We sell a wheeled teaching robot whose plug-in modules stack on one another. Schools ask for a servo-driven gripper module, so that pupils can program the robot to pick things up and carry them.

1. Volume: 1,000 a year. Works cost: at most 45 euros, with tooling spread over five years.
2. Things to carry: up to 50 g and 15 to 40 mm across, standing on the floor. Some are only 20 mm high.
3. Movement: the hand tilts to at least 40° above level and 25° below. Programs call five positions: up, middle, down, open and closed.
4. Room: in every position, no more than 100 mm ahead of the case and 70 mm to either side of its middle.
5. Case outline, as for all our modules: 78 mm wide, 16.5 mm deep, stacked at a pitch of 56.5 mm. The lowest module's foot is 25 mm above the floor.
6. Seat: the module plugs onto a step 65 mm wide, 10.2 mm high and 12.6 mm deep, which begins 1.8 mm behind the case's front face. A USB-A socket opens upward in the middle of the step, its axis 9.45 mm behind that face and its flared rim 0.3 mm below the step's top. The module offers the same step and socket to the next one.
7. Supply: 5 V from the robot, no battery. The connector carries 2 A, of which 0.5 A belongs to the modules above. Two bus lines pass through.
8. Knocks: 10 N straight back on the tip of the hand, when the robot drives into something, does no lasting harm.
9. Mass: at most 150 g, or the robot tips forward when it brakes.
10. Use: indoors, in pupils' hands. A school technician can replace a worn drive with ordinary hand tools.

**Design reasoning**

**Design decisions**

1. **What 50 g asks of the jaws.** I take a friction of 0.3 on bare metal and a margin of 1.5. Each side must press with 1.5 × 0.05 × 9.81 / (2 × 0.3) = 1.226 N. With the grip 35.2 mm from the pivots, two fingers need 2 × 1.226 × 35.2 = 86 N mm. I allow a servo a third of its stall torque in steady use. A 0.18 N m micro servo gives 60 N mm, which is too little. A 0.3 N m one of the same footprint gives 100, so it drives the grip.

2. **Two fingers from one servo.** A servo for each finger, even of the smaller kind, adds 12 g and its price. One moving finger against a fixed one would have to swing about 75° to open 60 mm at the tips, and would push the thing sideways. I gear the fingers together instead: each opens 35°, and the tips part by 60 mm. The teeth are cut in the finger roots, module 0.9 on a 25-tooth circle, with the pivots 22.5 mm apart. If one finger jams at stall, a tooth takes 300 / 11.25 = 27 N. At its 1.5 mm foot that is 27 × 1.35 / (1.5 × 1.5² / 6) = 65 MPa, a third of yield.

3. **Jaws that hang below their pivots.** The grip servo and its frame need height, but the things stand low. Each finger is a strip 21.5 mm wide that runs forward, drops, runs forward again to 48 mm from its pivot, and folds back underneath. This gives two gripping edges, one above the other, 18.2 mm over both, which keep a tall thing upright. Notches 4 mm deep cage round things. They part by 52 mm when open and 9 mm when shut.

4. **Sheet, not more moulds.** Moulded fingers would need two more tools, to be paid off over only 5,000 modules, and the cost aim speaks against that. Bracket, carrier, fingers and gear cover are 1.5 mm aluminium 5052-H32, laser-cut, bent and anodised. The thickness gives an M2 screw 3.75 turns of thread; 1 mm sheet would give 2.5. A 10 N knock on the middle of the tip bends the idler finger's root most with the hand fully lowered, with 10 × 60 = 600 N mm. About 16 mm of metal is left beside the pivot hole, so the stress is 600 / (16 × 1.5² / 6) = 100 MPa, against about 190 at yield.

5. **An idler that does not rock.** If the finger turned directly on a pin, its bearing would be 1.5 mm long, and 0.04 mm of play would let the jaw's foot swing 0.04 / 1.5 × 51 = 1.4 mm. I clamp the finger on a brass bush that runs in a steel post 8 mm long. The swing falls to about 0.3 mm.

6. **One frame for both pivots.** The servo's horn face stands 13.6 mm above its lugs, so a flat deck would leave the idler too low. The carrier's far end rises and folds back into a shelf, which puts both fingers in one plane. The post's seat and the servo's threads are drilled in one jig after bending, so the gear centres need no setting. The gear cover's threads are drilled then too, as one of them lies only 1 mm from a bend.

7. **Tilting from one side.** The carrier hangs on the horn of a 0.18 N m servo. The load at its farthest asks 0.49 N × 46 mm = 23 N mm. The hand, estimated at 59 g with its centre of mass about 16 mm from the axis, asks 0.58 × 16 = 9. Together that is 32 of 60 N mm. A second ear with a bearing on the far side would spare the servo's shaft, but costs about 7 g, a bearing and an alignment. I leave it out for now, but a knock on the far open tip puts 10 × 66 = 660 N mm on the horn. That horn and shaft bear this isn't shown: I need the maker's limit, or the second ear goes in.

8. **Where the tilt axis lies.** It is 36.5 mm ahead of the case. The bracket's face is 35 mm away. The gear cover's screws turn on a radius of 36.4 mm, but at 45° up they are still 2.6 mm short of that face. The hand goes 45° up and 30° down. Fully lowered, the tips hang about 21 mm below the case's foot, 4 mm above the floor.

9. **A case that carries the overhang.** Two ABS shells meet at a lap joint and clamp the board between their bosses. The recess underneath has 0.2 mm of play to the step below, which four crush ribs on its front wall and four on its rear wall take up. The bracket sits on the front panel with two M3 screws in brass inserts, because ABS threads would wear when it is taken off.

10. **Sharing 2 A.** Steady current is 0.27 + 0.33 A for the servos and 0.5 A for the modules above: 1.1 A. With both servos stalled it would be 0.8 + 1.0 + 0.5 = 2.3 A, too much. The controller therefore starts one servo at a time and cuts both if together they pass 1.4 A, which keeps the plug at 1.9 A. The grip servo has a fourth wire for position feedback.

11. **Leads that follow the hand.** The tilt servo does not move, so its sleeved lead is tied to the bracket. The grip lead hangs in a slack loop under the bracket. Both enter the case's side through a slotted plate, which slides over them after they are plugged in. A tie behind the plate takes a pull.

12. **A cover over the teeth.** Left open, the teeth would bite a pupil's fingertip with up to 27 N. A flat plate hides them from above at every opening of the jaws. It stands on the carrier's shelf on two 4 mm spacers, one of them right behind the mesh. Underneath, the shelf runs on round the grip servo's horn, 0.7 mm clear of it. That leaves a slot 4 mm high in front of the mesh, and the teeth stay 2.3 mm behind its edge. Single teeth can still be touched from behind, but they mesh with nothing there. All this adds about 4 g and some cost.

**Making**

- Front shell, rear shell, lead plate: moulded ABS. Shell walls are mostly 2.1 mm, thinner round the recess, with 1° of draft from the seam.
- Bracket: one bend. Carrier: three, the two at its far end round a bar 9.3 mm thick. Fingers: four each, with the bend that closes the jaw made last. Gear cover: flat.
- Bush: turned brass. Post: turned free-cutting steel, knurled and blackened.
- Board: two layers, 1.6 mm, with all parts on the rear side.
- Bought: both servos with 21 mm horns, USB-A plug and socket, 2 mm lead connectors, screws, spacers, washers, clip, ties.

**Assembly**

1. Melt the inserts into the front shell; screw on the bracket, then the tilt servo.
2. Press the post into the carrier. Screw and lock-nut a horn to it, push it on the tilt servo and fit the centre bolt.
3. Fit the grip servo from below, then the drive finger with its horn from above.
4. Clamp the idler finger on its bush, grease it, and lower it into the post as far open as the drive finger. Push on the clip. Set the two spacers on the shelf and screw the gear cover down on them.
5. Lay in the soldered board, plug in the leads, slide on the lead plate and tie the leads behind it.
6. Close the rear shell with four screws and tie the outer leads.

For service, the case opens with those four screws and the leads unplug. The tilt servo's centre bolt has a hexagon head, so a spanner frees the whole wrist with the grip servo in place. To change the grip servo, the gear cover comes off first, with its two screws.

**Check against the brief**

1. Cost: not costed; quotes for the parts, the work and the three moulds must be added up before release. Toolless sheet parts, M2 threads in bare sheet, one servo for both fingers and the one-sided hinge serve it.
2. 50 g: to be tested. Small things ask 86 of 100 N mm, about 95 with pivot and teeth. A round thing 40 mm across bears on the notches' front corners with a lever of 44 mm and asks 2 × 1.23 × 44 = 108, about 119 with pivot and teeth, so its margin falls to about 1.3. To restore 1.5, the notches need rubber pads or the grip a stronger servo. 15 to 40 mm across: met, the notches span 9 to 52 mm. Things 20 mm high: to be tested, since the lowered jaws meet them aslant and only the lower edges hold.
3. Tilt: met, 45° up and 30° down. Five positions: to be tested with the firmware.
4. Room: met, at most 90 mm ahead and 62 mm to the side.
5. Outline: met by the case, 78 × 16.5 mm, and 56.5 mm high for the pitch; the lead plate stands 2 mm proud of one side, and the leads that bend into it about 7 mm. Floor: met, by about 4 mm.
6. Seat: sizes met, with a step of 65 × 10.2 × 12.6 mm that begins 1.8 mm behind the front, the socket's axis at 9.45 mm and its rim 0.3 mm below the top. There is no catch; the ribs and the plug's latch alone hold the module, so its hold is to be tested.
7. Supply: met in steady use, with 1.1 of 2 A at 5 V from the robot and no battery. The bus lines run straight from plug to socket. The limit of 1.9 A rests on the controller's cut-off and is to be tested.
8. Knock: to be tested. The sheet stands it. With the hand level, a knock on the middle of the tip puts 10 × 11.9 = 119 N mm on the tilt servo, under its stall. Fully lowered it sees 10 × 34 = 340 and is driven back through its gears. On a fully open finger, a knock on the middle of the tip puts 10 × 27.5 = 275 on the grip servo, just under its stall of 300; on the tip's outer corner it is 10 × 36 = 360, over it. Both drives therefore need a slipping coupling, or gears proved for these torques. The tilt servo's horn and shaft must also be shown to bear the 660 N mm from the side, or get the second ear.
9. Mass: to be weighed. About 75 g for the case, board, bracket and tilt servo and 59 g for the hand make 134 g. That is 19 g over the 115 g I aimed at, but still under 150.
10. Pupils' hands: open, because of the pinch below. Service: met by the layout, as a cross-head screwdriver, a 4 mm spanner and cutters free either servo, with new cable ties each time.

A trade-off that remains: 0.25 mm of backlash lets the idler's notch move 0.8 mm. A hazard that isn't solved: ahead of the gear cover the fingers' smooth edges still close to 1 mm from each other. There, 12 mm from the pivots, a stalled servo can pinch with 300 / (2 × 12) = 12.5 N. A guard must close that gap or the grip's cut-off come lower, and the buyer must say what pinch is allowed.

design.py (build123d, millimetres) builds the pieces and their assembly, and ends with product, the parts list, where each made piece names the folder of its shop programs. Its other words: bodies: what moves as one, the first standing still; joins: how the copies of a body hold; joints: a tree, each at 0 in the pose drawn; flexible: thin and springy; couples: gears, screws, belts and cables; cables: drawn only; order: each copy with the way it comes from, and how far; show: about six seconds of the product at work; stands: false if it is held, hung or bolted down; mounted: what a wall, door or bench holds; part_of: the larger machine; in_place: wound, tied or threaded where it sits; carries: the load of its use; yearly: how many are made in a year; spec: the ratings, loads, sizes and flows of such a product; drives: what moves each axis; tools: tool points with their payload. Part 1 of 2:

FILE: design.py
"""Two-servo gripper module for a wheeled teaching robot: a tilt axis and a pair of geared fingers."""
import math

from build123d import *


TILT = 1.5  # the hand above level
OPEN = 35  # each finger from straight ahead
TILT_UP, TILT_DOWN = 45, 30  # from level; lowered, the tips reach below the case, which its host holds off the floor

# Case. Its pieces have x across the width, y up and z to the front, with the seam at z = 0.
CASE_W, CASE_H = 78, 56.5
FRONT_D, REAR_D = 9.8, 6.7  # depth of each shell
FRONT_R, REAR_R = 6, 4  # upright corners
EDGE_R = 0.8
STEP_W, STEP_H = 65, 10.2
STEP_FRONT_D, STEP_REAR_D = 8, 4.6
STEP_FRONT_R, STEP_REAR_R = 4.5, 1
STEP_EDGE_R, STEP_ROOT_R = 0.6, 0.4
PANEL_W, PANEL_H, PANEL_R, PANEL_EDGE_R = 75, 45.5, 2, 0.5  # the front's flat runs on into the corners
SEAT_PLAY, SEAT_WALL, SEAT_R = 0.2, 1.1, 1  # the recess underneath takes the step of the host or of another module
SEAT_RIBS, SEAT_RIB_W, SEAT_RIB_SLOPE = (-25, -9, 9, 25), 1.6, 20  # crush ribs take up that play at front and rear
WALL, DRAFT, PIN_DRAFT = 2.1, 1, 0.6
ROOT_R, LEAD_IN = 0.5, 0.3  # inside corners and the mouths of holes
LIP_T, LIP_H, LIP_PLAY = 0.9, 1.2, 0.15  # lap joint
REVEAL = 0.2  # the shells close on the board, and leave this line along the seam
WINDOW_W, WINDOW_T, WINDOW_DEEP = 16, 7.5, 1.3  # round the socket's mouth
USB_COLLAR_T, USB_COLLAR_PLAY = 0.7, 0.1  # the shells close round the socket under its window, and round the plug
CASE_SCREWS = [(x, y) for x in (-29.5, 29.5) for y in (18.5, 49)]
BOSS_D, PILOT_D, PILOT_DEEP = 4.5, 1.8, 5.6  # for ST2.2 screws
WELL_D, WELL_WALL, WELL_FLOOR, WELL_HOLE = 4.8, 1.3, 1.4, 2.5  # wells for their heads
PEGS = [(-12, 18.5), (12, 49)]  # locate and prop the board
PEG_D, PEG_PLAY, POST_RIB_L, POST_RIB_T = 1.9, 0.1, 4, 1
INSERT_D, INSERT_L, INSERT_BOSS_D, INSERT_BOSS_H, INSERT_DEEP = 4, 4, 7.2, 6.8, 5.5  # M3 heat-set inserts
CASE_TOP = CASE_H + STEP_H
SEAT_H = STEP_H + SEAT_PLAY
LIP_ROOM = LIP_H + 2 * LIP_PLAY

# Lead plate in the near wall
PLATE_H, PLATE_W, PLATE_T, PLATE_R = 18, 11.2, 2, 1
PLATE_Y, PLATE_Z = 28, 0.8  # its middle
LEAD_HOLE_D, LEAD_HOLE_Y, LEAD_HOLE_Z = 6.4, 26.8, -0.2
NECK_H, NECK_W, NECK_WALL, NECK_PLAY = 13, 8.6, 1.1, 0.2  # passes the wall
LUG_OUT, LUG_T, LUG_W = 1.2, 1.2, 4.4  # catch behind the wall
MOUTH_W = 3.8  # open to the front, so that the plate slides over the sleeve and the wires once they are plugged in
NECK_L = WALL + NECK_PLAY + LUG_T

# Board and connectors. The board lies in the front shell with its parts and headers to the open rear.
BOARD_T, BOARD_W, BOARD_LOW, BOARD_HIGH, BOARD_R = 1.6, 67, 15.3, 54, 1
BOARD_Z = 2.7  # its underside
BOARD_HOLE = 2.5
BAY_X, BAY_LOW, BAY_HIGH = 21, 22, 33  # cut-out where the leads come in
USB_Z, USB_SHEET, USB_PLAY = 0.35, 0.3, 0.3
USB_CONTACTS = (-3.5, -1, 1, 3.5)  # USB Type-A
USB_TAIL, USB_LEG_D, USB_LEG_HOLE = 2, 0.9, 1.2
SOCKET_W, SOCKET_T, SOCKET_L, SOCKET_Y = 13.1, 5.7, 14, 51.5  # USB Type-A socket, opening 12.5 x 5.1
SOCKET_FLARE, TONGUE_W, TONGUE_T, TONGUE_L = 0.9, 11, 1.8, 8.5
SOCKET_LEG_X, SOCKET_LEG_Y = 8.4, 52.3
LATCH_X, LATCH_W, LATCH_L = 3, 2.5, 6  # the socket's spring fingers meet the plug's windows
PLUG_W, PLUG_T, PLUG_L, PLUG_HEEL = 12, 4.5, 14.8, 2.7  # USB Type-A plug
PLUG_LEG_X, PLUG_LEG_Y = 5.5, 17.2
PH_PITCH, PH_END, PH_BACK, PH_FRONT, PH_H, PH_WALL = 2, 1.95, 1.35, 6.25, 4.8, 0.5  # JST PH side-entry header
PH_PIN, PH_HOLE, PH_DEEP, PH_PLUG_L, PH_GRIP = 0.5, 0.75, 4.8, 6.8, 0.04
HEADER_X, TILT_HEADER_Y, GRIP_HEADER_Y = 8.5, 20, 30
BOARD_TOP = BOARD_Z - BOARD_T

# Sheet pieces
T = 1.5
BEND_R = 1.5  # the least that 5052-H32 bears
M2, M2_CLEAR, M3, M3_CLEAR = 2, 2.4, 3, 3.4
# Both servos, the grip horn and the gear cover are screwed into the bare sheet: 3.75 turns of M2, which strip at 900 N and are drawn to 200 N (0.08 N m).

# Micro servo. z = 0 is the seat of its lugs, z the output's axis, and the lead leaves at +x.
SERVO_L, SERVO_W, SERVO_NOSE = 22.8, 12.2, 6.1  # nose: from the axis to the lead end
SERVO_UP, SERVO_DOWN, SERVO_SEAM, SERVO_FLOOR_H = 4.1, 17.4, -1, 6.8
GRIP_SERVO_DOWN = 19.4  # the grip servo has a longer motor
SERVO_LUGS_L, SERVO_LUG_W, SERVO_LUG_T, SERVO_HOLES, SERVO_LUG_HOLE = 32.3, 9.5, 1.5, 27.8, 2.1
SERVO_NOTCH, SERVO_NOTCH_H, SERVO_BEVEL, SERVO_DIMPLE_D = 2.6, 2.8, 3.9, 8
SERVO_FLOOR_R, SERVO_TAB_W, SERVO_MARK_D, SEAM_W = 0.8, 5.4, 1.6, 0.2  # the floor's blends, the tab over the lead, the round marks beside it
SLOT_X, SLOT_L, SLOT_W, SLOT_DEEP = 4.7, 4.8, 3.4, 3.2  # the lead leaves the floor here
COLLAR_D, COLLAR_H, GEAR_COVER_D = 11.6, 4, 5.6
SPLINE_D, SPLINE_TEETH, SPLINE_H, SPLINE_ROOT_D, SPLINE_TAP = 4.8, 20, 3.5, 4.3, 4.6
SERVO_PLAY = 0.5  # in its window
HORN_D, HORN_T, HORN_PCD, HORN_EDGE_R = 21, 2.5, 14.5, 1
HORN_HUB_D, HORN_H, HORN_FLOOR = 7.4, 4.8, 2
HORN_FACE_D, HORN_FACE_H = 19, 0.8  # its raised face: the idler's teeth pass 1.05 beside it and 0.8 over the rim
HORN_PILOT_D, HORN_PILOT_H, HORN_PILOT_PLAY = 4, 1.4, 0.05  # centres the drive finger
STICKER_D, STICKER_T, STICKER_DOWN = 7.2, 0.1, 4.7
SERVO_MID = SERVO_NOSE - SERVO_L / 2
SERVO_SCREWS = [(SERVO_MID + side * SERVO_HOLES / 2, 0) for side in (1, -1)]
SPLINE_TOP = SERVO_UP + COLLAR_H + SPLINE_H
HORN_FACE = SPLINE_TOP + HORN_FLOOR

# Bracket, in the product's axes
BRACKET_H, BRACKET_Z = 35.5, 9.7
BRACKET_FAR, EAR_OUT, EAR_L = 29, 40.7, 52.8
BRACKET_SCREWS_Y, BRACKET_SCREW_Z = (-15.4, 23.4), 39.1
AXIS_X, AXIS_Z = -36.5, 21  # tilt axis
TIE_X, TIE_Z, TIE_HOLE, TIE_SPAN = -11.3, 33, 3, 5  # holes for the cable tie

# Fingers: the pivot is z, the top face z = 0, and the finger points to -x
FINGER_W, WEB_X, SHELF_Z, TIP_X, FINGER_H, LIP_X, LIP_R = 21.5, 22.5, 32.8, 48, 51, 23.7, 1.5
NOTCH_X, NOTCH_R, NOTCH_DEEP = 35.2, 12.5, 4
MODULE, GEAR_TEETH, PRESSURE_ANGLE, BACKLASH = 0.9, 25, 20, 0.25  # the teeth run with their centres from 0.29 under to 0.28 over size
ADDENDUM, FLANK_DEEP = 0.7, 0.65  # stub teeth with round roots
LEAD_TOOTH_H = 0.65  # the idler's first tooth stands so far out of the strip, and clears the drive finger's edge when shut
DRIVE_TEETH, IDLER_TEETH = 8, 9
PITCH_R = MODULE * GEAR_TEETH / 2
TIP_R, FLANK_FOOT_R = PITCH_R + ADDENDUM, PITCH_R - FLANK_DEEP
TOOTH_ANGLE = 360 / GEAR_TEETH
DRIVE_FIRST, IDLER_FIRST = 90 + TOOTH_ANGLE / 2, 90 + TOOTH_ANGLE  # half a pitch apart

# Idler pivot. The finger is fast on a brass bush, which runs greased in the whole length of a steel post under the carrier's shelf.
POST_D, POST_L = 6, 8
POST_SEAT_D, POST_GRIP = 6.5, 0.06  # knurled, in a hole that is reamed in one jig with the grip servo's threads
PIVOT_D, PIVOT_PLAY, END_PLAY = 4.5, 0.04, 0.1  # the finger rocks 0.3 degrees
FLANGE_D, FLANGE_T = 8, 0.5  # of the post
BUSH_FLANGE_T = 0.8  # as wide; it bears the pivot screw's clamping force
SPIGOT_L, SPIGOT_GRIP = 1.4, 0.03  # the bush in the finger
BUSH_TAP, BUSH_DRILL_D, BUSH_DRILL = 6, 2.5, 7.5
GROOVE_D, GROOVE_W, BUSH_TAIL = 3.2, 0.65, 0.8  # for an E-clip DIN 6799
JOURNAL_L = POST_L + END_PLAY + GROOVE_W + BUSH_TAIL

# Carrier: the tilt axis is y, the fingers' pivots stand over it
CARRIER_W, CARRIER_FAR, CARRIER_SHELF_END, CARRIER_SHELF_R = 23.5, 25.5, -4, 2
SHELF_PLAY = 0.7  # the shelf closes the teeth from below, and runs on round the grip horn
FINGER_Z = 30
CARRIER_NEAR = EAR_OUT - HORN_FACE
DECK_Z = FINGER_Z - T - HORN_FACE  # its underside
CARRIER_TOP = FINGER_Z - T - BUSH_FLANGE_T - FLANGE_T
FLANGE_HOLE = HORN_PILOT_D + 0.2  # for the tilt horn's pilot

# Gear cover, in the carrier's x and y: a tongue over the mesh, between the pivots' screws, and a bar over the teeth behind them
SPACER_D, SPACER_L = 4, 4  # the slot that is left keeps fingertips out
COVER_SCREWS = [(9.5, 0), (9.5, 20.5)]  # the first spacer stands right behind the mesh
COVER_TONGUE, COVER_BAR_X, COVER_REAR, COVER_NEAR, COVER_FAR, COVER_R = 7.5, 5.8, 12.2, -15.5, 23, 2
COVER_Z = CARRIER_TOP + SPACER_L  # its underside

# The middle lines of the bent strips
BRACKET_LINE = [(-T / 2, BRACKET_FAR), (-T / 2, T / 2 - EAR_OUT), (BRACKET_H / 2 - EAR_L, T / 2 - EAR_OUT)]  # x, y
CARRIER_LINE = [(T / 2 - CARRIER_NEAR, 0), (T / 2 - CARRIER_NEAR, DECK_Z + T / 2), (CARRIER_FAR - T / 2, DECK_Z + T / 2),
                (CARRIER_FAR - T / 2, CARRIER_TOP - T / 2), (CARRIER_SHELF_END, CARRIER_TOP - T / 2)]  # y, z
FINGER_LINE = [(-FINGER_W / 2, -T / 2), (T / 2 - WEB_X, -T / 2), (T / 2 - WEB_X, -SHELF_Z - T / 2), (T / 2 - TIP_X, -SHELF_Z - T / 2),
               (T / 2 - TIP_X, T / 2 - FINGER_H), (-LIP_X, T / 2 - FINGER_H)]  # x, z

# Small parts
SPRING_WASHER_D, SPRING_WASHER_T = 4.4, 0.5
PIVOT_LOCK_D, PIVOT_LOCK_T = 5.9, 0.7
WIDE_WASHER_D, WIDE_WASHER_T = 6, 0.5
WASHER_D, WASHER_T = 7, 0.5
M2_AF, LOCK_NUT_H = 4, 1
PIVOT_SCREW_L = 6
CLIP_D, CLIP_T, CLIP_GAP, CLIP_ANGLE = 7, 0.6, 2.8, 20  # it comes in between the open fingers
TIE_W, TIE_T, TIE_HEAD_L, TIE_HEAD_W, TIE_HEAD_H = 2.5, 1, 5, 4.7, 3.6

# Leads, in the product's axes
WIRE_D, WIRE_BEND_R, BUNDLE_BEND_R, STEP_ANGLE = 1.1, 3.6, 4.4, 22.5
LAY_R, LOOP_TWIST = 0.95, -55  # the grip lead's wires lie round its middle, and twist in its loop
SLEEVE_D, SLEEVE_BORE, SLEEVE_X, SLEEVE_END, BARE_L = 3.4, 2.6, 11, -31, 4
SLEEVE_ON_EAR, SLEEVE_ON_SERVO = -EAR_OUT - SLEEVE_D / 2, -EAR_OUT - SERVO_DOWN - SLEEVE_D / 2 - 0.2
BUNDLE_D, LEAD_TIE = 3, (1, -42, 8.8)  # the tie round the grip lead
STOP_TIE_D, STOP_TIE_ANGLE = 5.4, 160  # round both leads behind the lead plate, where it takes a pull
TILT_LEAD_WAY = [  # out of the tilt servo, along its floor, up the ear, over into the case
    (AXIS_X - SLOT_X, SLOT_DEEP - SERVO_DOWN - EAR_OUT, AXIS_Z), (AXIS_X - SLOT_X, SLEEVE_ON_SERVO, AXIS_Z), (-17.8, SLEEVE_ON_SERVO, 20.6), (-12.4, -50.5, 23.4),
    (TIE_X - 0.4, SLEEVE_ON_EAR, 28.6), (TIE_X - 0.4, SLEEVE_ON_EAR, 39.2), (SLEEVE_X, -44.3, LEAD_HOLE_Y), (SLEEVE_X, SLEEVE_END, LEAD_HOLE_Y)]
GRIP_LEAD_WAY = [(-20, -25, 2.6), (*LEAD_TIE[:2], 2.6), LEAD_TIE]  # from its slack loop, under the bracket and up to the tie

UP = (Align.CENTER, Align.CENTER, Align.MIN)
DOWN = (Align.CENTER, Align.CENTER, Align.MAX)


# ---------------------------------------------------------------- case

def case_block(width, low, high, depth, corner_r, edge_r=0.0, draft=DRAFT):
    """A drafted block from the seam to z = depth, round at its upright corners and along its top and foot."""
    with BuildPart() as block:
        with BuildSketch():
            with Locations((0, (low + high) / 2)):
                Rectangle(width, high - low)
        extrude(amount=abs(depth), taper=draft)
        if corner_r:
            fillet(block.faces().sort_by(Axis.Z)[-1].edges().filter_by(Axis.Y), corner_r)
        if edge_r:
            ends = block.faces().sort_by(Axis.Y)
            fillet([e for f in (ends[0], ends[-1]) for e in f.edges() if e.center().Z > 0.01], edge_r)
        if depth < 0:
            mirror(about=Plane.XY, mode=Mode.REPLACE)
    return block.part


def seam_outline(inset):
    """The case's outline at the seam, with the step on top."""
    body, step = CASE_W / 2 - inset, STEP_W / 2 - inset
    half = [(body, inset), (body, CASE_H - inset), (step, CASE_H - inset), (step, CASE_TOP - inset)]
    with BuildSketch() as outline:
        Polygon(*half, *[(-x, y) for x, y in reversed(half)], align=None)
    return outline.sketch


def shell_sizes(side):
    """Depth and corner radius of the body, then of the step: side 1 is the front shell, -1 the rear."""
    return (FRONT_D, FRONT_R, STEP_FRONT_D, STEP_FRONT_R) if side > 0 else (REAR_D, REAR_R, STEP_REAR_D, STEP_REAR_R)


def front_panel():
    with BuildPart() as panel:
        with BuildSketch(Plane.XY.offset(FRONT_D)):
            with Locations((0, CASE_H / 2)):
                RectangleRounded(PANEL_W, PANEL_H, PANEL_R)
        extrude(amount=-FRONT_R, taper=-DRAFT)
        fillet(panel.faces().sort_by(Axis.Z)[-1].edges(), PANEL_EDGE_R)
    return panel.part


def shell_skin(side):
    """One half of the case as a solid."""
    depth, corner_r, step_depth, step_r = shell_sizes(side)
    with BuildPart() as skin:
        add(case_block(CASE_W, 0, CASE_H, side * depth, corner_r, EDGE_R))
        add(case_block(STEP_W, CASE_H - WALL, CASE_TOP, side * step_depth, step_r, STEP_EDGE_R))
        shoulder = max((f for f in skin.faces().filter_by(GeomType.PLANE) if abs(f.center().Y - CASE_H) < EDGE_R), key=lambda f: f.area)
        fillet([e for e in shoulder.edges() if 0.01 < abs(e.center().Z) < step_depth + 0.01 and abs(e.center().X) < STEP_W / 2], STEP_ROOT_R)
        if side > 0:
            add(front_panel())
    return skin.part


def shell_room(side):
    """The room inside one half, which lies over the recess and under the socket's collar."""
    depth, corner_r, step_depth, step_r = shell_sizes(side)
    with BuildPart() as room:
        add(case_block(CASE_W - 2 * WALL, WALL, CASE_H - WALL, side * (depth - WALL), corner_r - WALL, ROOT_R))
        add(case_block(STEP_W - 2 * WALL, CASE_H - 2 * WALL, CASE_TOP - WALL, side * (step_depth - WALL), max(step_r - WALL, 1.5 * ROOT_R), ROOT_R))
        add(case_block(STEP_W + 2 * (SEAT_PLAY + SEAT_WALL), -WALL, SEAT_H + SEAT_WALL, side * depth, 0, draft=-PIN_DRAFT), mode=Mode.SUBTRACT)
        add(case_block(WINDOW_W + WALL, CASE_TOP - WALL - USB_COLLAR_T, CASE_TOP, side * depth, 0, draft=-PIN_DRAFT), mode=Mode.SUBTRACT)
    return room.part


def shell_openings(side):
    """The recess, and the notches that open on the seam: socket, plug and lead plate."""
    step_depth = shell_sizes(side)[2]
    notches = [  # middle, size, and how far each reaches from the seam
        ((0, CASE_TOP), (WINDOW_W, 2 * WINDOW_DEEP), WINDOW_T / 2 + side * USB_Z),
        ((0, CASE_H + STEP_H / 2 - WALL), (SOCKET_W + 2 * USB_COLLAR_PLAY, STEP_H + WALL), SOCKET_T / 2 + USB_COLLAR_PLAY + side * USB_Z),
        ((0, SEAT_H + WALL / 2), (PLUG_W + 2 * USB_COLLAR_PLAY, 2 * WALL), PLUG_T / 2 + USB_COLLAR_PLAY + side * USB_Z),
        ((CASE_W / 2 - WALL, PLATE_Y), (3 * WALL, NECK_H + 2 * NECK_PLAY), NECK_W / 2 + NECK_PLAY + side * LEAD_HOLE_Z)]
    with BuildPart() as openings:
        add(case_block(STEP_W + 2 * SEAT_PLAY, -WALL, SEAT_H, side * (step_depth + SEAT_PLAY), SEAT_R, draft=PIN_DRAFT))
        Box(STEP_W + 2 * SEAT_PLAY, 2 * SEAT_H, LIP_H, align=DOWN if side > 0 else UP)
        for middle, size, reach in notches:
            with BuildSketch():
                with Locations(middle):
                    Rectangle(*size)
            extrude(amount=reach, dir=(0, 0, side), taper=DRAFT)
            with Locations(middle):
                Box(*size, LIP_H, align=DOWN if side > 0 else UP)
    return openings.part


def seat_ribs(side):
    """They bear on the host's step over its whole height and carry the hand's overhang; their ends lead it in. The plug's latch holds the case down."""
    with BuildPart() as ribs:
        with BuildSketch(Plane.XY.offset(side * (shell_sizes(side)[2] + SEAT_PLAY))):
            with Locations(*[(x, LEAD_IN) for x in SEAT_RIBS]):
                Rectangle(SEAT_RIB_W, SEAT_H + LEAD_IN, align=(Align.CENTER, Align.MIN))
        extrude(amount=SEAT_PLAY, dir=(0, 0, -side), taper=90 - SEAT_RIB_SLOPE)
    return ribs.part


def insert_holes():
    """Holes for the bracket's inserts, from the front."""
    with BuildPart() as holes:
        with BuildSketch(Plane.XY.offset(FRONT_D)):
            with Locations(*[(-y, BRACKET_SCREW_Z) for y in BRACKET_SCREWS_Y]):
                Circle(INSERT_D / 2)
        extrude(amount=-INSERT_DEEP, taper=PIN_DRAFT)
        with Locations(*[(-y, BRACKET_SCREW_Z, FRONT_D) for y in BRACKET_SCREWS_Y]):
            Cone(INSERT_D / 2 - LEAD_IN, INSERT_D / 2 + LEAD_IN, 2 * LEAD_IN, align=DOWN)
    return holes.part


def screw_wells():
    """Wells for the case screws, from the rear."""
    with BuildPart() as wells:
        with BuildSketch(Plane.XY.offset(BOARD_TOP - WELL_FLOOR)):
            with Locations(*CASE_SCREWS):
                Circle(WELL_D / 2)
        extrude(amount=-(REAR_D + BOARD_TOP - WELL_FLOOR), taper=-DRAFT)
        with Locations(*[(x, y, BOARD_TOP) for x, y in CASE_SCREWS]):
            Cylinder(WELL_HOLE / 2, WELL_FLOOR, align=DOWN)
    return wells.part


def boss_roots(shell, z):
    """The rounds in which the bosses meet the shell's floor."""
    floor = max((f for f in shell.faces().filter_by(Axis.Z) if abs(f.center().Z - z) < 0.01), key=lambda f: f.area)
    return [w.edges()[0] for w in floor.inner_wires() if len(w.edges()) == 1]


def make_front_shell():
    with BuildPart() as shell:
        add(shell_skin(1))
        add(shell_room(1), mode=Mode.SUBTRACT)
        extrude(seam_outline(WALL - LIP_T) - seam_outline(WALL), amount=LIP_H, dir=(0, 0, -1))
        add(shell_openings(1), mode=Mode.SUBTRACT)
        add(seat_ribs(1))
        with BuildSketch(Plane.XY.offset(BOARD_Z)):  # bosses and posts that carry the board
            with Locations(*CASE_SCREWS):
                Circle(BOSS_D / 2)
            with Locations(*PEGS):
                Rectangle(POST_RIB_L, POST_RIB_T)
                Rectangle(POST_RIB_T, POST_RIB_L)
        extrude(amount=FRONT_D - WALL - BOARD_Z, taper=-DRAFT)
        with BuildSketch(Plane.XY.offset(BOARD_Z)):
            with Locations(*CASE_SCREWS):
                Circle(PILOT_D / 2)
        extrude(amount=PILOT_DEEP, taper=PIN_DRAFT, mode=Mode.SUBTRACT)
        with Locations(*[(x, y, BOARD_Z) for x, y in CASE_SCREWS]):
            Cone(PILOT_D / 2 + LEAD_IN, PILOT_D / 2 - LEAD_IN, 2 * LEAD_IN, align=UP, mode=Mode.SUBTRACT)
        with Locations(*[(x, y, BOARD_Z) for x, y in PEGS]):
            Cylinder(PEG_D / 2, BOARD_T - PEG_PLAY, align=DOWN)
        chamfer(shell.edges(Select.LAST).filter_by(GeomType.CIRCLE).group_by(Axis.Z)[0], LEAD_IN)
        with BuildSketch(Plane.XY.offset(FRONT_D - INSERT_BOSS_H)):  # bosses for the inserts
            with Locations(*[(-y, BRACKET_SCREW_Z) for y in BRACKET_SCREWS_Y]):
                Circle(INSERT_BOSS_D / 2)
        extrude(amount=INSERT_BOSS_H - WALL, taper=-DRAFT)
        fillet(boss_roots(shell.part, FRONT_D - WALL), ROOT_R)
        add(insert_holes(), mode=Mode.SUBTRACT)
    return shell.part


def make_rear_shell():
    with BuildPart() as shell:
        add(shell_skin(-1))
        add(shell_room(-1), mode=Mode.SUBTRACT)
        extrude(seam_outline(WALL - LIP_T - LIP_PLAY) - seam_outline(WALL + 2 * LIP_PLAY), amount=LIP_ROOM, dir=(0, 0, -1), mode=Mode.SUBTRACT)
        with Locations((0, CASE_TOP - WALL)):  # the lip's room takes in the whole collar
            Box(2 * WINDOW_W, 2 * LIP_T, LIP_ROOM, align=DOWN, mode=Mode.SUBTRACT)
        extrude(seam_outline(-WALL) - seam_outline(WALL), amount=REVEAL, dir=(0, 0, -1), mode=Mode.SUBTRACT)
        add(shell_openings(-1), mode=Mode.SUBTRACT)
        add(seat_ribs(-1))
        with BuildSketch(Plane.XY.offset(BOARD_TOP)):  # bosses that press the board on its posts
            with Locations(*CASE_SCREWS):
                Circle(WELL_D / 2 + WELL_WALL)
            with Locations(*PEGS):
                Rectangle(POST_RIB_L, POST_RIB_T)
                Rectangle(POST_RIB_T, POST_RIB_L)
        extrude(amount=-(REAR_D - WALL + BOARD_TOP), taper=-DRAFT)
        fillet(boss_roots(shell.part, WALL - REAR_D), ROOT_R)
        add(screw_wells(), mode=Mode.SUBTRACT)
    return shell.part


def make_lead_plate():
    """z = 0 lies on the case's wall; x runs to the rear, y up, and the origin is the middle of the neck."""
    with BuildPart() as plate:
        with BuildSketch():
            with Locations((LEAD_HOLE_Z - PLATE_Z, 0)):
                RectangleRounded(PLATE_W, PLATE_H, 1.5 * PLATE_R)
        extrude(amount=PLATE_T, taper=DRAFT)
        fillet(plate.faces().sort_by(Axis.Z)[-1].edges(), PLATE_R)
        with BuildSketch():
            Rectangle(NECK_W, NECK_H)
        extrude(amount=-NECK_L, taper=PIN_DRAFT)
        with Locations((0, 0, -NECK_L)):
            Box(LUG_W, NECK_H + 2 * LUG_OUT, LUG_T, align=UP)
        with BuildSketch():
            Rectangle(NECK_W - 2 * NECK_WALL, NECK_H - 2 * NECK_WALL)
        extrude(amount=-NECK_L, taper=-PIN_DRAFT, mode=Mode.SUBTRACT)
        with Locations((0, LEAD_HOLE_Y - PLATE_Y)):
            Cylinder(LEAD_HOLE_D / 2, PLATE_T, align=UP, mode=Mode.SUBTRACT)
        fillet(plate.faces().sort_by(Axis.Z)[-1].inner_wires()[0].edges(), LEAD_IN)
        for reach in (PLATE_T, -NECK_L):
            with BuildSketch():
                with Locations((-PLATE_W / 2, LEAD_HOLE_Y - PLATE_Y)):
                    Rectangle(PLATE_W, MOUTH_W)
            extrude(amount=reach, taper=-PIN_DRAFT, mode=Mode.SUBTRACT)
    return plate.part


# ---------------------------------------------------------------- board and connectors

def on_board(places):
    """The board is turned over about y: its x runs against the case's."""
    return [(-x, y) for x, y in places]


def header_pins(ways, y):
    """On the board, from pin 1 downward."""
    return on_board((HEADER_X, y + ((ways - 1) / 2 - k) * PH_PITCH) for k in range(ways))


USB_LEGS = [(side * x, y) for x, y in ((SOCKET_LEG_X, SOCKET_LEG_Y), (PLUG_LEG_X, PLUG_LEG_Y)) for side in (-1, 1)]


def board_outline():
    with BuildSketch() as outline:
        with Locations((0, (BOARD_LOW + BOARD_HIGH) / 2)):
            Rectangle(BOARD_W, BOARD_HIGH - BOARD_LOW)
        with Locations((-BAY_X, BAY_LOW)):
            Rectangle(BOARD_W, BAY_HIGH - BAY_LOW, align=(Align.MAX, Align.MIN), mode=Mode.SUBTRACT)
        with Locations((0, SOCKET_Y - BOARD_R / 2)):
            Rectangle(SOCKET_W + 2 * USB_PLAY, SOCKET_L, align=(Align.CENTER, Align.MIN), mode=Mode.SUBTRACT)
        fillet(outline.vertices(), BOARD_R)
    return outline.sketch


def make_board():
    with BuildPart() as board:
        extrude(board_outline(), amount=BOARD_T)
        for places, d in ((CASE_SCREWS, BOARD_HOLE), (on_board(PEGS), PEG_D + 2 * PEG_PLAY), (USB_LEGS, USB_LEG_HOLE),
                          (header_pins(3, TILT_HEADER_Y) + header_pins(4, GRIP_HEADER_Y), PH_HOLE)):
            with Locations(*places):
                Cylinder(d / 2, BOARD_T, align=UP, mode=Mode.SUBTRACT)
    return board.part


USB_SEAT = USB_Z - BOARD_TOP  # the board's face, from the connectors' axis


def make_socket_shell():
    """Mid-mount USB-A socket, reverse type: its back is y = 0, its mouth looks to +y."""
    with BuildPart() as shell:
        with BuildSketch(Plane.XZ):
            RectangleRounded(SOCKET_W, SOCKET_T, 2 * USB_SHEET)
            RectangleRounded(SOCKET_W - 2 * USB_SHEET, SOCKET_T - 2 * USB_SHEET, USB_SHEET, mode=Mode.SUBTRACT)
        extrude(amount=-SOCKET_L)
        for turn, half, width in ((0, SOCKET_W / 2, SOCKET_T - 1.6), (90, SOCKET_T / 2, SOCKET_W - 1.6),
                                  (180, SOCKET_W / 2, SOCKET_T - 1.6), (270, SOCKET_T / 2, SOCKET_W - 1.6)):
            with BuildSketch(Plane.XY.rotated((0, turn, 0))):  # flared lips
                Polygon((half - USB_SHEET, SOCKET_L), (half, SOCKET_L), (half + 2 * USB_SHEET, SOCKET_L + SOCKET_FLARE),
                        (half + USB_SHEET, SOCKET_L + SOCKET_FLARE), align=None)
            extrude(amount=width / 2, both=True)
        with BuildSketch():  # spring fingers in both wide walls
            with Locations(*[(side * LATCH_X, SOCKET_L - SOCKET_FLARE) for side in (-1, 1)]):
                Rectangle(LATCH_W, LATCH_L, align=(Align.CENTER, Align.MAX))
            with Locations(*[(side * LATCH_X, SOCKET_L - 2 * SOCKET_FLARE) for side in (-1, 1)]):
                Rectangle(LATCH_W / 2, LATCH_L, align=(Align.CENTER, Align.MAX), mode=Mode.SUBTRACT)
        extrude(amount=SOCKET_T, both=True, mode=Mode.SUBTRACT)
        for side in (-1, 1):  # wings with legs through the board
            with Locations((side * (SOCKET_W / 2 + SOCKET_LEG_X + USB_LEG_D / 2) / 2, SOCKET_LEG_Y - SOCKET_Y, USB_SEAT)):
                Box(SOCKET_LEG_X + USB_LEG_D / 2 - SOCKET_W / 2, USB_LEG_HOLE, USB_SHEET, align=UP)
            with Locations((side * SOCKET_LEG_X, SOCKET_LEG_Y - SOCKET_Y, USB_SEAT)):
                Cylinder(USB_LEG_D / 2, BOARD_T + 0.6, align=DOWN)
    return shell.part


def make_socket_insert():
    with BuildPart() as insert:
        with BuildSketch(Plane.XZ):
            RectangleRounded(SOCKET_W - 2 * USB_SHEET, SOCKET_T - 2 * USB_SHEET, USB_SHEET)
        extrude(amount=-(SOCKET_L - TONGUE_L - USB_SHEET))
        with Locations((0, (SOCKET_L - USB_SHEET) / 2, -USB_SHEET / 2)):
            Box(TONGUE_W, SOCKET_L - USB_SHEET, TONGUE_T, align=DOWN)
            Box(2 * USB_SHEET, SOCKET_L - USB_SHEET, USB_SHEET / 2, align=UP)  # rib between the middle contacts
        with Locations(*[(x, -(USB_TAIL + BOARD_R) / 2, USB_SEAT) for x in USB_CONTACTS]):  # solder tails
            Box(0.7, USB_TAIL + BOARD_R, USB_SHEET, align=UP)
    return insert.part


def make_plug_shell():
    """USB-A plug for a board's edge: the edge is y = 0, the mouth looks to -y."""
    with BuildPart() as shell:
        with BuildSketch(Plane.XZ):
            RectangleRounded(PLUG_W, PLUG_T, 2 * USB_SHEET)
            RectangleRounded(PLUG_W - 2 * USB_SHEET, PLUG_T - 2 * USB_SHEET, USB_SHEET, mode=Mode.SUBTRACT)
        extrude(amount=PLUG_L)
        with Locations(*[(side * LATCH_X, 5.8 - PLUG_L) for side in (-1, 1)]):  # latch windows
            Box(LATCH_W, 2, 2 * PLUG_T, mode=Mode.SUBTRACT)
        with Locations((0, PLUG_HEEL / 2, USB_SEAT)):  # heel on the board
            Box(PLUG_W, PLUG_HEEL, PLUG_T / 2 - USB_SEAT, align=UP)
            Box(2 * PLUG_LEG_X - USB_LEG_D, PLUG_HEEL, PLUG_T / 2 - USB_SEAT - USB_SHEET, align=UP, mode=Mode.SUBTRACT)
        with Locations(*[(side * PLUG_LEG_X, PLUG_LEG_Y - BOARD_LOW, USB_SEAT) for side in (-1, 1)]):
            Cylinder(USB_LEG_D / 2, BOARD_T + 0.6, align=DOWN)
    return shell.part


def make_plug_insert():
    with BuildPart() as insert:
        with BuildSketch(Plane.XZ):
            RectangleRounded(PLUG_W - 2 * USB_SHEET, PLUG_T - 2 * USB_SHEET, USB_SHEET)
        extrude(amount=PLUG_L - USB_SHEET)
        with Locations((0, TONGUE_L / 2 - PLUG_L, 0)):  # room for the socket's tongue
            Box(PLUG_W, TONGUE_L, PLUG_T, align=DOWN, mode=Mode.SUBTRACT)
        with Locations(*[(x, (PLUG_HEEL + USB_TAIL) / 2, USB_SEAT) for x in USB_CONTACTS]):  # solder tails
            Box(0.7, PLUG_HEEL + USB_TAIL, USB_SHEET, align=UP)
    return insert.part


def lead_plug_section(ways, grip=0.0):
    """The keyed section that header and plug share."""
    with BuildSketch(Plane.YZ) as section:
        with Locations((0, PH_H / 2)):
            Rectangle((ways - 1) * PH_PITCH + 2 * (PH_END - PH_WALL) + grip, PH_H - 2 * PH_WALL + grip)
        with Locations((0, PH_H - PH_WALL / 2)):
            Rectangle(PH_PITCH, PH_WALL)
    return section.sketch


def header(ways):
    """It stands on z = 0 with its row of pins along y, and opens to +x."""
    with BuildPart() as body:
        with Locations(((PH_FRONT - PH_BACK) / 2, 0)):
            Box(PH_FRONT + PH_BACK, (ways - 1) * PH_PITCH + 2 * PH_END, PH_H, align=UP)
        extrude(Pos(PH_FRONT, 0, 0) * lead_plug_section(ways), amount=-PH_DEEP, mode=Mode.SUBTRACT)
        with GridLocations(0, PH_PITCH, 1, ways):
            Cylinder(PH_PIN / 2, BOARD_T + 1, align=DOWN)
    return body.part


def lead_plug(ways):
    """Its nose is x = 0; the wires enter from +x."""
    with BuildPart() as body:
        extrude(lead_plug_section(ways, PH_GRIP), amount=PH_PLUG_L)
        with Locations((PH_PLUG_L - PH_WALL, 0, PH_H / 2)):  # grip flange
            Box(2 * PH_WALL, (ways - 1) * PH_PITCH + 2 * PH_END, PH_H - 2 * PH_WALL)
        with Locations(*[(PH_PLUG_L, (k - (ways - 1) / 2) * PH_PITCH, PH_H / 2) for k in range(ways)]):
            Box(2, 1.4, 1.8, mode=Mode.SUBTRACT)
    return body.part


def make_tilt_header():
    return header(3)


def make_grip_header():
    return header(4)


def make_tilt_lead_plug():
    return lead_plug(3)


def make_grip_lead_plug():
    return lead_plug(4)


# ---------------------------------------------------------------- sheet pieces

def bent_section(plane, corners):
    """The edge of a bent strip whose middle runs through these corners."""
    with BuildSketch(plane) as section:
        with BuildLine() as middle:
            FilletPolyline(*corners, radius=BEND_R + T / 2)
        sides = [middle.wire().offset_2d(T / 2, side=side, closed=False) for side in (Side.LEFT, Side.RIGHT)]
        ends = [Edge.make_line(end + across, end - across) for end, across in
                ((middle.wire() @ t, (middle.wire() % t).cross(Vector(0, 0, T / 2))) for t in (0, 1))]
        make_face([*sides[0].edges(), *sides[1].edges(), *ends])
    return section.sketch


def make_bracket():
    ear = Plane.XZ.offset(EAR_OUT)
    with BuildPart() as bracket:
        extrude(bent_section(Plane.XY.offset(BRACKET_Z), BRACKET_LINE), amount=BRACKET_H, dir=(0, 0, 1))
        with BuildSketch(ear):
            with Locations((BRACKET_H / 2 - EAR_L, BRACKET_Z + BRACKET_H / 2)):
                Circle(BRACKET_H / 2)
        extrude(amount=-T)
        with BuildSketch(ear):  # servo window, its M2 threads, and the holes for the tie
            with Locations((AXIS_X - SERVO_MID, AXIS_Z)):
                Rectangle(SERVO_L + SERVO_PLAY, SERVO_W + SERVO_PLAY)
                with GridLocations(SERVO_HOLES, 0, 2, 1):
                    Circle(M2 / 2)
            with Locations((TIE_X, TIE_Z)):
                with GridLocations(TIE_SPAN, 0, 2, 1):
                    Circle(TIE_HOLE / 2)
        extrude(amount=-T, mode=Mode.SUBTRACT)
        with BuildSketch(Plane.YZ):
            with Locations(*[(y, BRACKET_SCREW_Z) for y in BRACKET_SCREWS_Y]):
                Circle(M3_CLEAR / 2)
        extrude(amount=-T, mode=Mode.SUBTRACT)
    return bracket.part


def make_carrier():
    flange = Plane.XZ.offset(CARRIER_NEAR)
    with BuildPart() as carrier:
        extrude(bent_section(Plane.YZ, CARRIER_LINE), amount=CARRIER_W / 2, both=True)
        fillet([e for e in carrier.edges().filter_by(Axis.Z) if abs(e.center().Y - CARRIER_SHELF_END) < 0.01], CARRIER_SHELF_R)
        with BuildSketch(flange):
            Circle(CARRIER_W / 2)
        extrude(amount=-T)
        with BuildSketch(flange):  # pilot hole and M2 threads for the horn
            Circle(FLANGE_HOLE / 2)
            with PolarLocations(HORN_PCD / 2, 4):
                Circle(M2 / 2)
        extrude(amount=-T, mode=Mode.SUBTRACT)
        with BuildSketch(Plane.XY.offset(DECK_Z)):  # servo window and its M2 threads
            with Locations((0, -PITCH_R - SERVO_MID)):
                Rectangle(SERVO_W + SERVO_PLAY, SERVO_L + SERVO_PLAY)
                with GridLocations(0, SERVO_HOLES, 1, 2):
                    Circle(M2 / 2)
        extrude(amount=T, mode=Mode.SUBTRACT)
        with Locations((0, PITCH_R, CARRIER_TOP)):  # the post's seat
            CounterSinkHole(POST_SEAT_D / 2, POST_SEAT_D / 2 + LEAD_IN, depth=2 * T, counter_sink_angle=90)
        with Locations((0, -PITCH_R, CARRIER_TOP)):  # room for the grip horn in the shelf's end
            Cylinder(HORN_D / 2 + SHELF_PLAY, T, align=DOWN, mode=Mode.SUBTRACT)
        with Locations(*[(x, y, CARRIER_TOP) for x, y in COVER_SCREWS]):  # M2 threads for the gear cover
            Cylinder(M2 / 2, T, align=DOWN, mode=Mode.SUBTRACT)
    return carrier.part


def make_gear_cover():
    """Its underside is z = 0."""
    front = -CARRIER_W / 2
    with BuildPart() as cover:
        with BuildSketch() as outline:
            Polygon((front, -COVER_TONGUE), (COVER_BAR_X, -COVER_TONGUE), (COVER_BAR_X, COVER_NEAR), (COVER_REAR, COVER_NEAR),
                    (COVER_REAR, COVER_FAR), (COVER_BAR_X, COVER_FAR), (COVER_BAR_X, COVER_TONGUE), (front, COVER_TONGUE), align=None)
            fillet(outline.vertices(), COVER_R)
            with Locations(*COVER_SCREWS):
                Circle(M2_CLEAR / 2, mode=Mode.SUBTRACT)
        extrude(amount=T)
    return cover.part


def polar(r, angle):
    return r * math.cos(math.radians(angle)), r * math.sin(math.radians(angle))


def flank_point(r, side):
    """A point of the involute flank, for the gap that lies on +x."""
    def involute(a):
        return math.tan(a) - a
    pressure = math.radians(PRESSURE_ANGLE)
    half_gap = (math.pi * MODULE + BACKLASH) / 4 / PITCH_R + involute(math.acos(PITCH_R * math.cos(pressure) / r)) - involute(pressure)
    return polar(r, side * math.degrees(half_gap))


def tooth_gap():
    radii = (TIP_R + MODULE / 4, PITCH_R, FLANK_FOOT_R)
    with BuildSketch() as gap:
        with BuildLine():
            left, right = (ThreePointArc(*[flank_point(r, side) for r in radii]) for side in (1, -1))
            TangentArc(left @ 1, right @ 1, tangent=left % 1)
            Line(left @ 0, right @ 0)
        make_face()
    return gap.sketch


def gap_angles(hand):
    """Where the gaps lie, the two beside the end teeth included. Hand 1 is the drive finger, -1 the idler."""
    first, teeth = (DRIVE_FIRST, DRIVE_TEETH) if hand > 0 else (IDLER_FIRST, IDLER_TEETH)
    return [hand * (first + (0.5 - k) * TOOTH_ANGLE) for k in range(teeth + 1)]


def finger_root(hand, length):
    """The round end with its sector, and so much of the strip."""
    gaps = gap_angles(hand)
    with BuildSketch() as root:
        with BuildLine():
            rim = ThreePointArc(polar(TIP_R, gaps[0]), polar(TIP_R, (gaps[0] + gaps[-1]) / 2), polar(TIP_R, gaps[-1]))
            Polyline(rim @ 1, (0, 0), rim @ 0)
        make_face()
        with Locations(*[Rot(0, 0, a) for a in (gaps[0], gaps[-1])]):
            add(tooth_gap(), mode=Mode.SUBTRACT)
        Circle(FINGER_W / 2)
        Rectangle(length, FINGER_W, align=(Align.MAX, Align.CENTER))
        with Locations(*[Rot(0, 0, a) for a in gaps[1:-1]]):
            add(tooth_gap(), mode=Mode.SUBTRACT)
        if hand < 0:
            with Locations((polar(PITCH_R, gaps[1])[0], -FINGER_W / 2 - LEAD_TOOTH_H)):
                Rectangle(PITCH_R, ADDENDUM, align=Align.MAX, mode=Mode.SUBTRACT)
    return root.sketch


def finger(hand, pivot_d):
    with BuildPart() as body:
        extrude(bent_section(Plane.XZ, FINGER_LINE), amount=FINGER_W / 2, both=True)
        lip_end = [e for e in body.edges().filter_by(Axis.Z) if abs(e.center().X + LIP_X) < 0.01]
        fillet([e for e in lip_end if e.center().Y * hand < 0], LIP_R)
        extrude(finger_root(hand, FINGER_W / 2), amount=T, dir=(0, 0, -1))
        with Locations((-NOTCH_X, hand * (FINGER_W / 2 + NOTCH_R - NOTCH_DEEP), -SHELF_Z)):  # notches in shelf and lip
            Cylinder(NOTCH_R, FINGER_H - SHELF_Z, align=DOWN, mode=Mode.SUBTRACT)
        Cylinder(pivot_d / 2, T, align=DOWN, mode=Mode.SUBTRACT)  # reamed, with a lead-in from below
        with Locations((0, 0, -T)):
            Cone(pivot_d / 2 + LEAD_IN, pivot_d / 2, LEAD_IN, align=UP, mode=Mode.SUBTRACT)
    return body.part


def make_drive_finger():
    with BuildPart() as drive:
        add(finger(1, HORN_PILOT_D))
        with PolarLocations(HORN_PCD / 2, 4):  # M2 threads for the horn
            Cylinder(M2 / 2, T, align=DOWN, mode=Mode.SUBTRACT)
    return drive.part


def make_idler_finger():
    return finger(-1, PIVOT_D)


# ---------------------------------------------------------------- idler pivot

def make_pivot_post():
    """Its thrust face is z = 0."""
    with BuildPart() as post:
        Cylinder(FLANGE_D / 2, FLANGE_T, align=DOWN)
        Cylinder((POST_SEAT_D + POST_GRIP) / 2, FLANGE_T + T, align=DOWN)
        with Locations((0, 0, -FLANGE_T - T)):  # leads the knurl in
            Cone(POST_D / 2, (POST_SEAT_D + POST_GRIP) / 2, 2 * LEAD_IN, align=DOWN)
        Cylinder(POST_D / 2, POST_L, align=DOWN)
        chamfer(post.edges().group_by(Axis.Z)[0], LEAD_IN)
        CounterSinkHole(PIVOT_D / 2, PIVOT_D / 2 + LEAD_IN, counter_sink_angle=90)
    return post.part


def make_pivot_bush():
    """Its thrust face is z = 0: the journal hangs below, and the finger sits on the flange."""
    with BuildPart() as bush:
        Cylinder(FLANGE_D / 2, BUSH_FLANGE_T, align=UP)
        Cylinder((PIVOT_D + SPIGOT_GRIP) / 2, BUSH_FLANGE_T + SPIGOT_L, align=UP)
        Cylinder((PIVOT_D - PIVOT_PLAY) / 2, JOURNAL_L, align=DOWN)
        ends = bush.edges().group_by(Axis.Z)
        chamfer(ends[0] + ends[-1], LEAD_IN)
        with BuildSketch(Plane.XY.offset(-POST_L - END_PLAY)):
            Circle(PIVOT_D / 2)
            Circle(GROOVE_D / 2, mode=Mode.SUBTRACT)
        extrude(amount=-GROOVE_W, mode=Mode.SUBTRACT)
        with Locations((0, 0, BUSH_FLANGE_T + SPIGOT_L)):
            Hole(M3 / 2, BUSH_TAP)
            Hole(BUSH_DRILL_D / 2, BUSH_DRILL)
    return bush.part


# ---------------------------------------------------------------- servos

def servo_case(down):
    floor = SERVO_NOTCH_H - down
    corners = [(SERVO_MID + a * (SERVO_L - SERVO_NOTCH) / 2, b * (SERVO_W - SERVO_NOTCH) / 2, floor) for a in (-1, 1) for b in (-1, 1)]
    bevel = Plane((SERVO_NOSE - SERVO_BEVEL, 0, -down), x_dir=(SERVO_BEVEL, 0, SERVO_NOTCH_H), z_dir=(-SERVO_NOTCH_H, 0, SERVO_BEVEL))
    with BuildPart() as case:
        with BuildSketch(Plane.XZ) as side:  # with the bevel at the lead end
            tail = SERVO_NOSE - SERVO_L
            Polygon((tail, SERVO_UP), (tail, -down), (SERVO_NOSE - SERVO_BEVEL, -down), (SERVO_NOSE, floor), (SERVO_NOSE, SERVO_UP), align=None)
            fillet(side.vertices().group_by(Axis.Y)[0].sort_by(Axis.X)[-1], 2 * SERVO_FLOOR_R)
        extrude(amount=SERVO_W / 2, both=True)
        fillet(case.edges().filter_by(Axis.Z), SERVO_FLOOR_R / 2)
        with BuildSketch(Plane.YZ) as end:  # blends along the floor
            with Locations((0, -down)):
                Rectangle(SERVO_W, down + SERVO_UP, align=(Align.CENTER, Align.MIN))
            fillet(end.vertices().group_by(Axis.Y)[0], SERVO_FLOOR_R)
        extrude(amount=SERVO_L, both=True, mode=Mode.INTERSECT)
        with Locations(*corners):  # notches with the case's four screws
            Box(SERVO_NOTCH, SERVO_NOTCH, SERVO_NOTCH_H, align=DOWN, mode=Mode.SUBTRACT)
            Cylinder(1, 0.7, align=DOWN)
        with Locations(*[(x, y, z - 0.7) for x, y, z in corners]):
            Box(1.4, 0.3, 0.8, mode=Mode.SUBTRACT)
            Box(0.3, 1.4, 0.8, mode=Mode.SUBTRACT)
        with Locations((SERVO_MID, 0, -down)):
            Cylinder(SERVO_DIMPLE_D / 2, 0.3, align=UP, mode=Mode.SUBTRACT)
        with Locations((SERVO_NOSE - SLOT_L / 2, 0, SLOT_DEEP - down + 0.1)):
            Box(SLOT_L, SLOT_W, down, align=DOWN, mode=Mode.SUBTRACT)
        with BuildSketch(bevel):
            with Locations(*[(SERVO_MARK_D, way * (SLOT_W + SERVO_MARK_D + SEAM_W) / 2) for way in (-1, 1)]):
                Circle(SERVO_MARK_D / 2)
        extrude(amount=SEAM_W, mode=Mode.SUBTRACT)
        with BuildSketch(*[Plane.XY.offset(z) for z in (SERVO_SEAM, SERVO_FLOOR_H - down)]):  # seams between cover, body and floor
            with Locations((SERVO_MID, 0)):
                Rectangle(SERVO_L + 1, SERVO_W + 1)
                RectangleRounded(SERVO_L - 0.3, SERVO_W - 0.3, 0.3, mode=Mode.SUBTRACT)
        extrude(amount=SEAM_W, mode=Mode.SUBTRACT)
        with Locations(*[(SERVO_NOSE, way * SERVO_TAB_W / 2, SERVO_FLOOR_H - down) for way in (-1, 1)]):  # seams beside the tab
            Box(0.3, SEAM_W, SERVO_FLOOR_H, align=DOWN, mode=Mode.SUBTRACT)
        with BuildSketch():  # lugs
            with Locations((SERVO_MID, 0)):
                RectangleRounded(SERVO_LUGS_L, SERVO_LUG_W, 1.5)
            with Locations(*SERVO_SCREWS):
                Circle(SERVO_LUG_HOLE / 2, mode=Mode.SUBTRACT)
        extrude(amount=-SERVO_LUG_T)
        with BuildSketch(Plane.XY.offset(SERVO_UP)):
            Circle(COLLAR_D / 2)
            with Locations((-COLLAR_D / 2, 0)):
                Circle(GEAR_COVER_D / 2)
            Circle(SPLINE_D / 2 + 0.03, mode=Mode.SUBTRACT)
        extrude(amount=COLLAR_H)
    return case.part


def make_servo_case():
    return servo_case(SERVO_DOWN)


def make_grip_servo_case():
    return servo_case(GRIP_SERVO_DOWN)


def spline_section():
    with BuildSketch() as section:
        Polygon(*[polar((SPLINE_ROOT_D if k % 2 else SPLINE_D) / 2, 180 * k / SPLINE_TEETH) for k in range(2 * SPLINE_TEETH)], align=None)
    return section.sketch


def make_servo_output():
    with BuildPart() as output:
        with Locations((0, 0, SERVO_UP)):
            Cylinder(SPLINE_D / 2, COLLAR_H, align=UP)
        extrude(Pos(0, 0, SPLINE_TOP) * spline_section(), amount=-SPLINE_H)
        with BuildSketch(Plane.XZ):  # lead-in
            Polygon((SPLINE_D / 2 - LEAD_IN, SPLINE_TOP), (SPLINE_D / 2 + LEAD_IN, SPLINE_TOP), (SPLINE_D / 2 + LEAD_IN, SPLINE_TOP - 2 * LEAD_IN), align=None)
        revolve(axis=Axis.Z, mode=Mode.SUBTRACT)
        with Locations((0, 0, SPLINE_TOP)):
            Cylinder(M2 / 2, SPLINE_TAP, align=DOWN, mode=Mode.SUBTRACT)
    return output.part


def make_grip_servo_output():
    return make_servo_output()


def make_horn():
    """Its face is z = 0."""
    with BuildPart() as horn:
        with Locations((0, 0, -HORN_FACE_H)):
            Cylinder(HORN_D / 2, HORN_T - HORN_FACE_H, align=DOWN)
        fillet(horn.edges().group_by(Axis.Z)[0], HORN_EDGE_R)
        Cylinder(HORN_FACE_D / 2, HORN_FACE_H, align=DOWN)
        Cylinder((HORN_PILOT_D - HORN_PILOT_PLAY) / 2, HORN_PILOT_H, align=UP)
        Cylinder(HORN_HUB_D / 2, HORN_H, align=DOWN)
        extrude(Pos(0, 0, -HORN_FLOOR) * spline_section(), amount=-HORN_H, mode=Mode.SUBTRACT)
        with Locations((0, 0, -HORN_H)):
            Cone(SPLINE_D / 2 + LEAD_IN, SPLINE_D / 2 - LEAD_IN, 2 * LEAD_IN, align=UP, mode=Mode.SUBTRACT)
        Hole(M2_CLEAR / 2)
        with PolarLocations(HORN_PCD / 2, 4):
            Hole(M2 / 2 + 0.1)
    return horn.part


def make_sticker():
    with BuildPart() as sticker:
        Cylinder(STICKER_D / 2, STICKER_T, align=UP)
    return sticker.part


# ---------------------------------------------------------------- standard parts

def pan_screw(d, length, head_d, head_h, point=0.0):
    with BuildPart() as screw:
        Cylinder(head_d / 2, head_h, align=UP)
        fillet(screw.edges().group_by(Axis.Z)[-1], 0.55 * head_h)
        with BuildSketch(Plane.XY.offset(head_h)):  # cross recess
            Rectangle(0.55 * head_d, 0.14 * head_d)
            Rectangle(0.14 * head_d, 0.55 * head_d)
        extrude(amount=-0.6 * head_h, mode=Mode.SUBTRACT)
        Cylinder(d / 2, length - point, align=DOWN)
        if point:
            with Locations((0, 0, point - length)):
                Cone(0.1 * d, d / 2, point, align=DOWN)
        else:
            chamfer(screw.edges().group_by(Axis.Z)[0], 0.12 * d)
    return screw.part


def make_small_screw():
    return pan_screw(M2, 5, 4, 1.6)  # ISO 7045 M2 x 5


def make_long_screw():
    return pan_screw(M2, 6, 4, 1.6)  # ISO 7045 M2 x 6

def make_centre_screw():
    return pan_screw(M2, 8, 4, 1.6)  # ISO 7045 M2 x 8


def make_cover_screw():
    return make_centre_screw()


def make_centre_bolt():
    """ISO 4017 M2 x 8: a spanner takes the wrist off with the grip servo in place."""
    with BuildPart() as bolt:
        with BuildSketch():
            RegularPolygon(M2_AF / 2, 6, major_radius=False)
        extrude(amount=1.4)
        Cylinder(M2 / 2, 8, align=DOWN)
        chamfer(bolt.edges().group_by(Axis.Z)[0], 0.12 * M2)
    return bolt.part


def make_pivot_screw():
    return pan_screw(M3, PIVOT_SCREW_L, 5.5, 2)  # JIS B 1111 M3 x 6


def make_case_screw():
    return pan_screw(2.2, 8, 4.2, 1.8, point=1.8)  # ST2.2 x 8


def make_bracket_screw():
    """ISO 7380 M3 x 6."""
    with BuildPart() as screw:
        with BuildSketch(Plane.XZ):
            with BuildLine():
                Polyline((1.15, 1.65), (0, 1.65), (0, -6), (1.15, -6), (M3 / 2, -5.65), (M3 / 2, 0), (2.85, 0), (2.85, 0.25))
                RadiusArc((2.85, 0.25), (1.15, 1.65), -3.3)
            make_face()
        revolve(axis=Axis.Z)
        with BuildSketch(Plane.XY.offset(1.65)):
            RegularPolygon(1, 6, major_radius=False)
        extrude(amount=-1.1, mode=Mode.SUBTRACT)
    return screw.part


def ring(outside, bore, thickness):
    with BuildPart() as body:
        Cylinder(outside / 2, thickness, align=UP)
        Hole(bore / 2)
    return body.part


def make_pivot_washer():
    return ring(WASHER_D, M3 + 0.2, WASHER_T)  # ISO 7089 M3


def make_wide_washer():
    return ring(WIDE_WASHER_D, M2 + 0.2, WIDE_WASHER_T)


def make_cover_spacer():
    return ring(SPACER_D, M2 + 0.2, SPACER_L)


def split_ring(outside, bore, thickness):
    """A spring washer, pressed flat."""
    with BuildPart() as washer:
        add(ring(outside, bore, thickness))
        with Locations(Location((outside / 2, 0, thickness / 2), (30, 0, 0))):
            Box(0.7 * outside, 0.2, 4 * thickness, mode=Mode.SUBTRACT)
    return washer.part


def make_spring_washer():
    return split_ring(SPRING_WASHER_D, M2 + 0.1, SPRING_WASHER_T)  # DIN 127 M2


def make_pivot_spring_washer():
    return split_ring(PIVOT_LOCK_D, M3 + 0.1, PIVOT_LOCK_T)  # JIS B 1251 M3


def make_insert():
    with BuildPart() as insert:
        Cylinder(INSERT_D / 2, INSERT_L, align=DOWN)
        Hole(M3 / 2)
    return insert.part


def make_lock_nut():
    """ISO 4035 M2 behind the carrier's flange."""
    with BuildPart() as nut:
        with BuildSketch():
            RegularPolygon(M2_AF / 2, 6, major_radius=False)
            Circle(M2 / 2, mode=Mode.SUBTRACT)
        extrude(amount=LOCK_NUT_H)
    return nut.part


def make_pivot_clip():
    """DIN 6799 3.2, open to +x."""
    with BuildPart() as clip:
        add(ring(CLIP_D, GROOVE_D, CLIP_T))
        Box(CLIP_D, CLIP_GAP, CLIP_T, align=(Align.MIN, Align.CENTER, Align.MIN), mode=Mode.SUBTRACT)
    return clip.part


# ---------------------------------------------------------------- sleeve and ties

def bent_path(corners, radius):
    with BuildLine() as path:
        FilletPolyline(*corners, radius=radius)
    return path.wire()


def make_sleeve():
    lead = bent_path(TILT_LEAD_WAY, BUNDLE_BEND_R)
    path = lead.trim(BARE_L / lead.length, 1)
    with BuildPart() as sleeve:
        with BuildSketch(Plane(path @ 0, z_dir=path % 0)):
            Circle(SLEEVE_D / 2)
            Circle(SLEEVE_BORE / 2, mode=Mode.SUBTRACT)
        sweep(path=path)
    return sleeve.part


def tie_head():
    """The ratchet head stands on z = 0, with the cut tail in its slot."""
    with BuildPart() as head:
        with BuildSketch():
            RectangleRounded(TIE_HEAD_L, TIE_HEAD_W, TIE_T)
        extrude(amount=TIE_HEAD_H)
        with BuildSketch(Plane.XY.offset(TIE_HEAD_H)):
            Rectangle(TIE_HEAD_L - 2 * TIE_T, TIE_W + 0.6)
            Rectangle(TIE_T, TIE_W, mode=Mode.SUBTRACT)
        extrude(amount=TIE_T - TIE_HEAD_H, mode=Mode.SUBTRACT)
    return head.part


def make_ear_tie():
    """z = 0 is the ear's outer face: the strap goes round the sleeve and through two holes."""
    r = SLEEVE_D / 2
    with BuildPart() as tie:
        with BuildSketch(Plane.XZ):
            for grow, mode in ((TIE_T, Mode.ADD), (0, Mode.SUBTRACT)):
                with Locations((0, r)):
                    Circle(r + grow, mode=mode)
                    Rectangle(2 * (r + grow), r + T + grow, align=(Align.CENTER, Align.MAX), mode=mode)
        extrude(amount=TIE_W / 2, both=True)
        add(Location((r + TIE_T / 2, 0, -T), (180, 0, 0)) * tie_head())
    return tie.part


def bundle_tie(d):
    """Round a bundle that runs along y."""
    with BuildPart() as tie:
        with BuildSketch(Plane.XZ):
            Circle(d / 2 + TIE_T)
            Rectangle(d / 2 + TIE_T, d / 2 + TIE_T, align=Align.MIN)
            Circle(d / 2, mode=Mode.SUBTRACT)
        extrude(amount=TIE_W / 2, both=True)
        add(Pos((d + TIE_T) / 2, 0, d / 2) * tie_head())
    return tie.part


def make_lead_tie():
    return bundle_tie(BUNDLE_D)


def make_stop_tie():
    return bundle_tie(STOP_TIE_D)


# ---------------------------------------------------------------- where things stand

def frame(origin, x_dir, z_dir):
    return Plane(origin=origin, x_dir=x_dir, z_dir=z_dir).location


def lift(z):
    return Pos(0, 0, z)


def point(place, *xyz):
    return [round(v, 3) for v in (place * Pos(*xyz)).position]


def way(place, *xyz):
    return [round(v, 5) for v in (place * Pos(*xyz)).position - place.position]
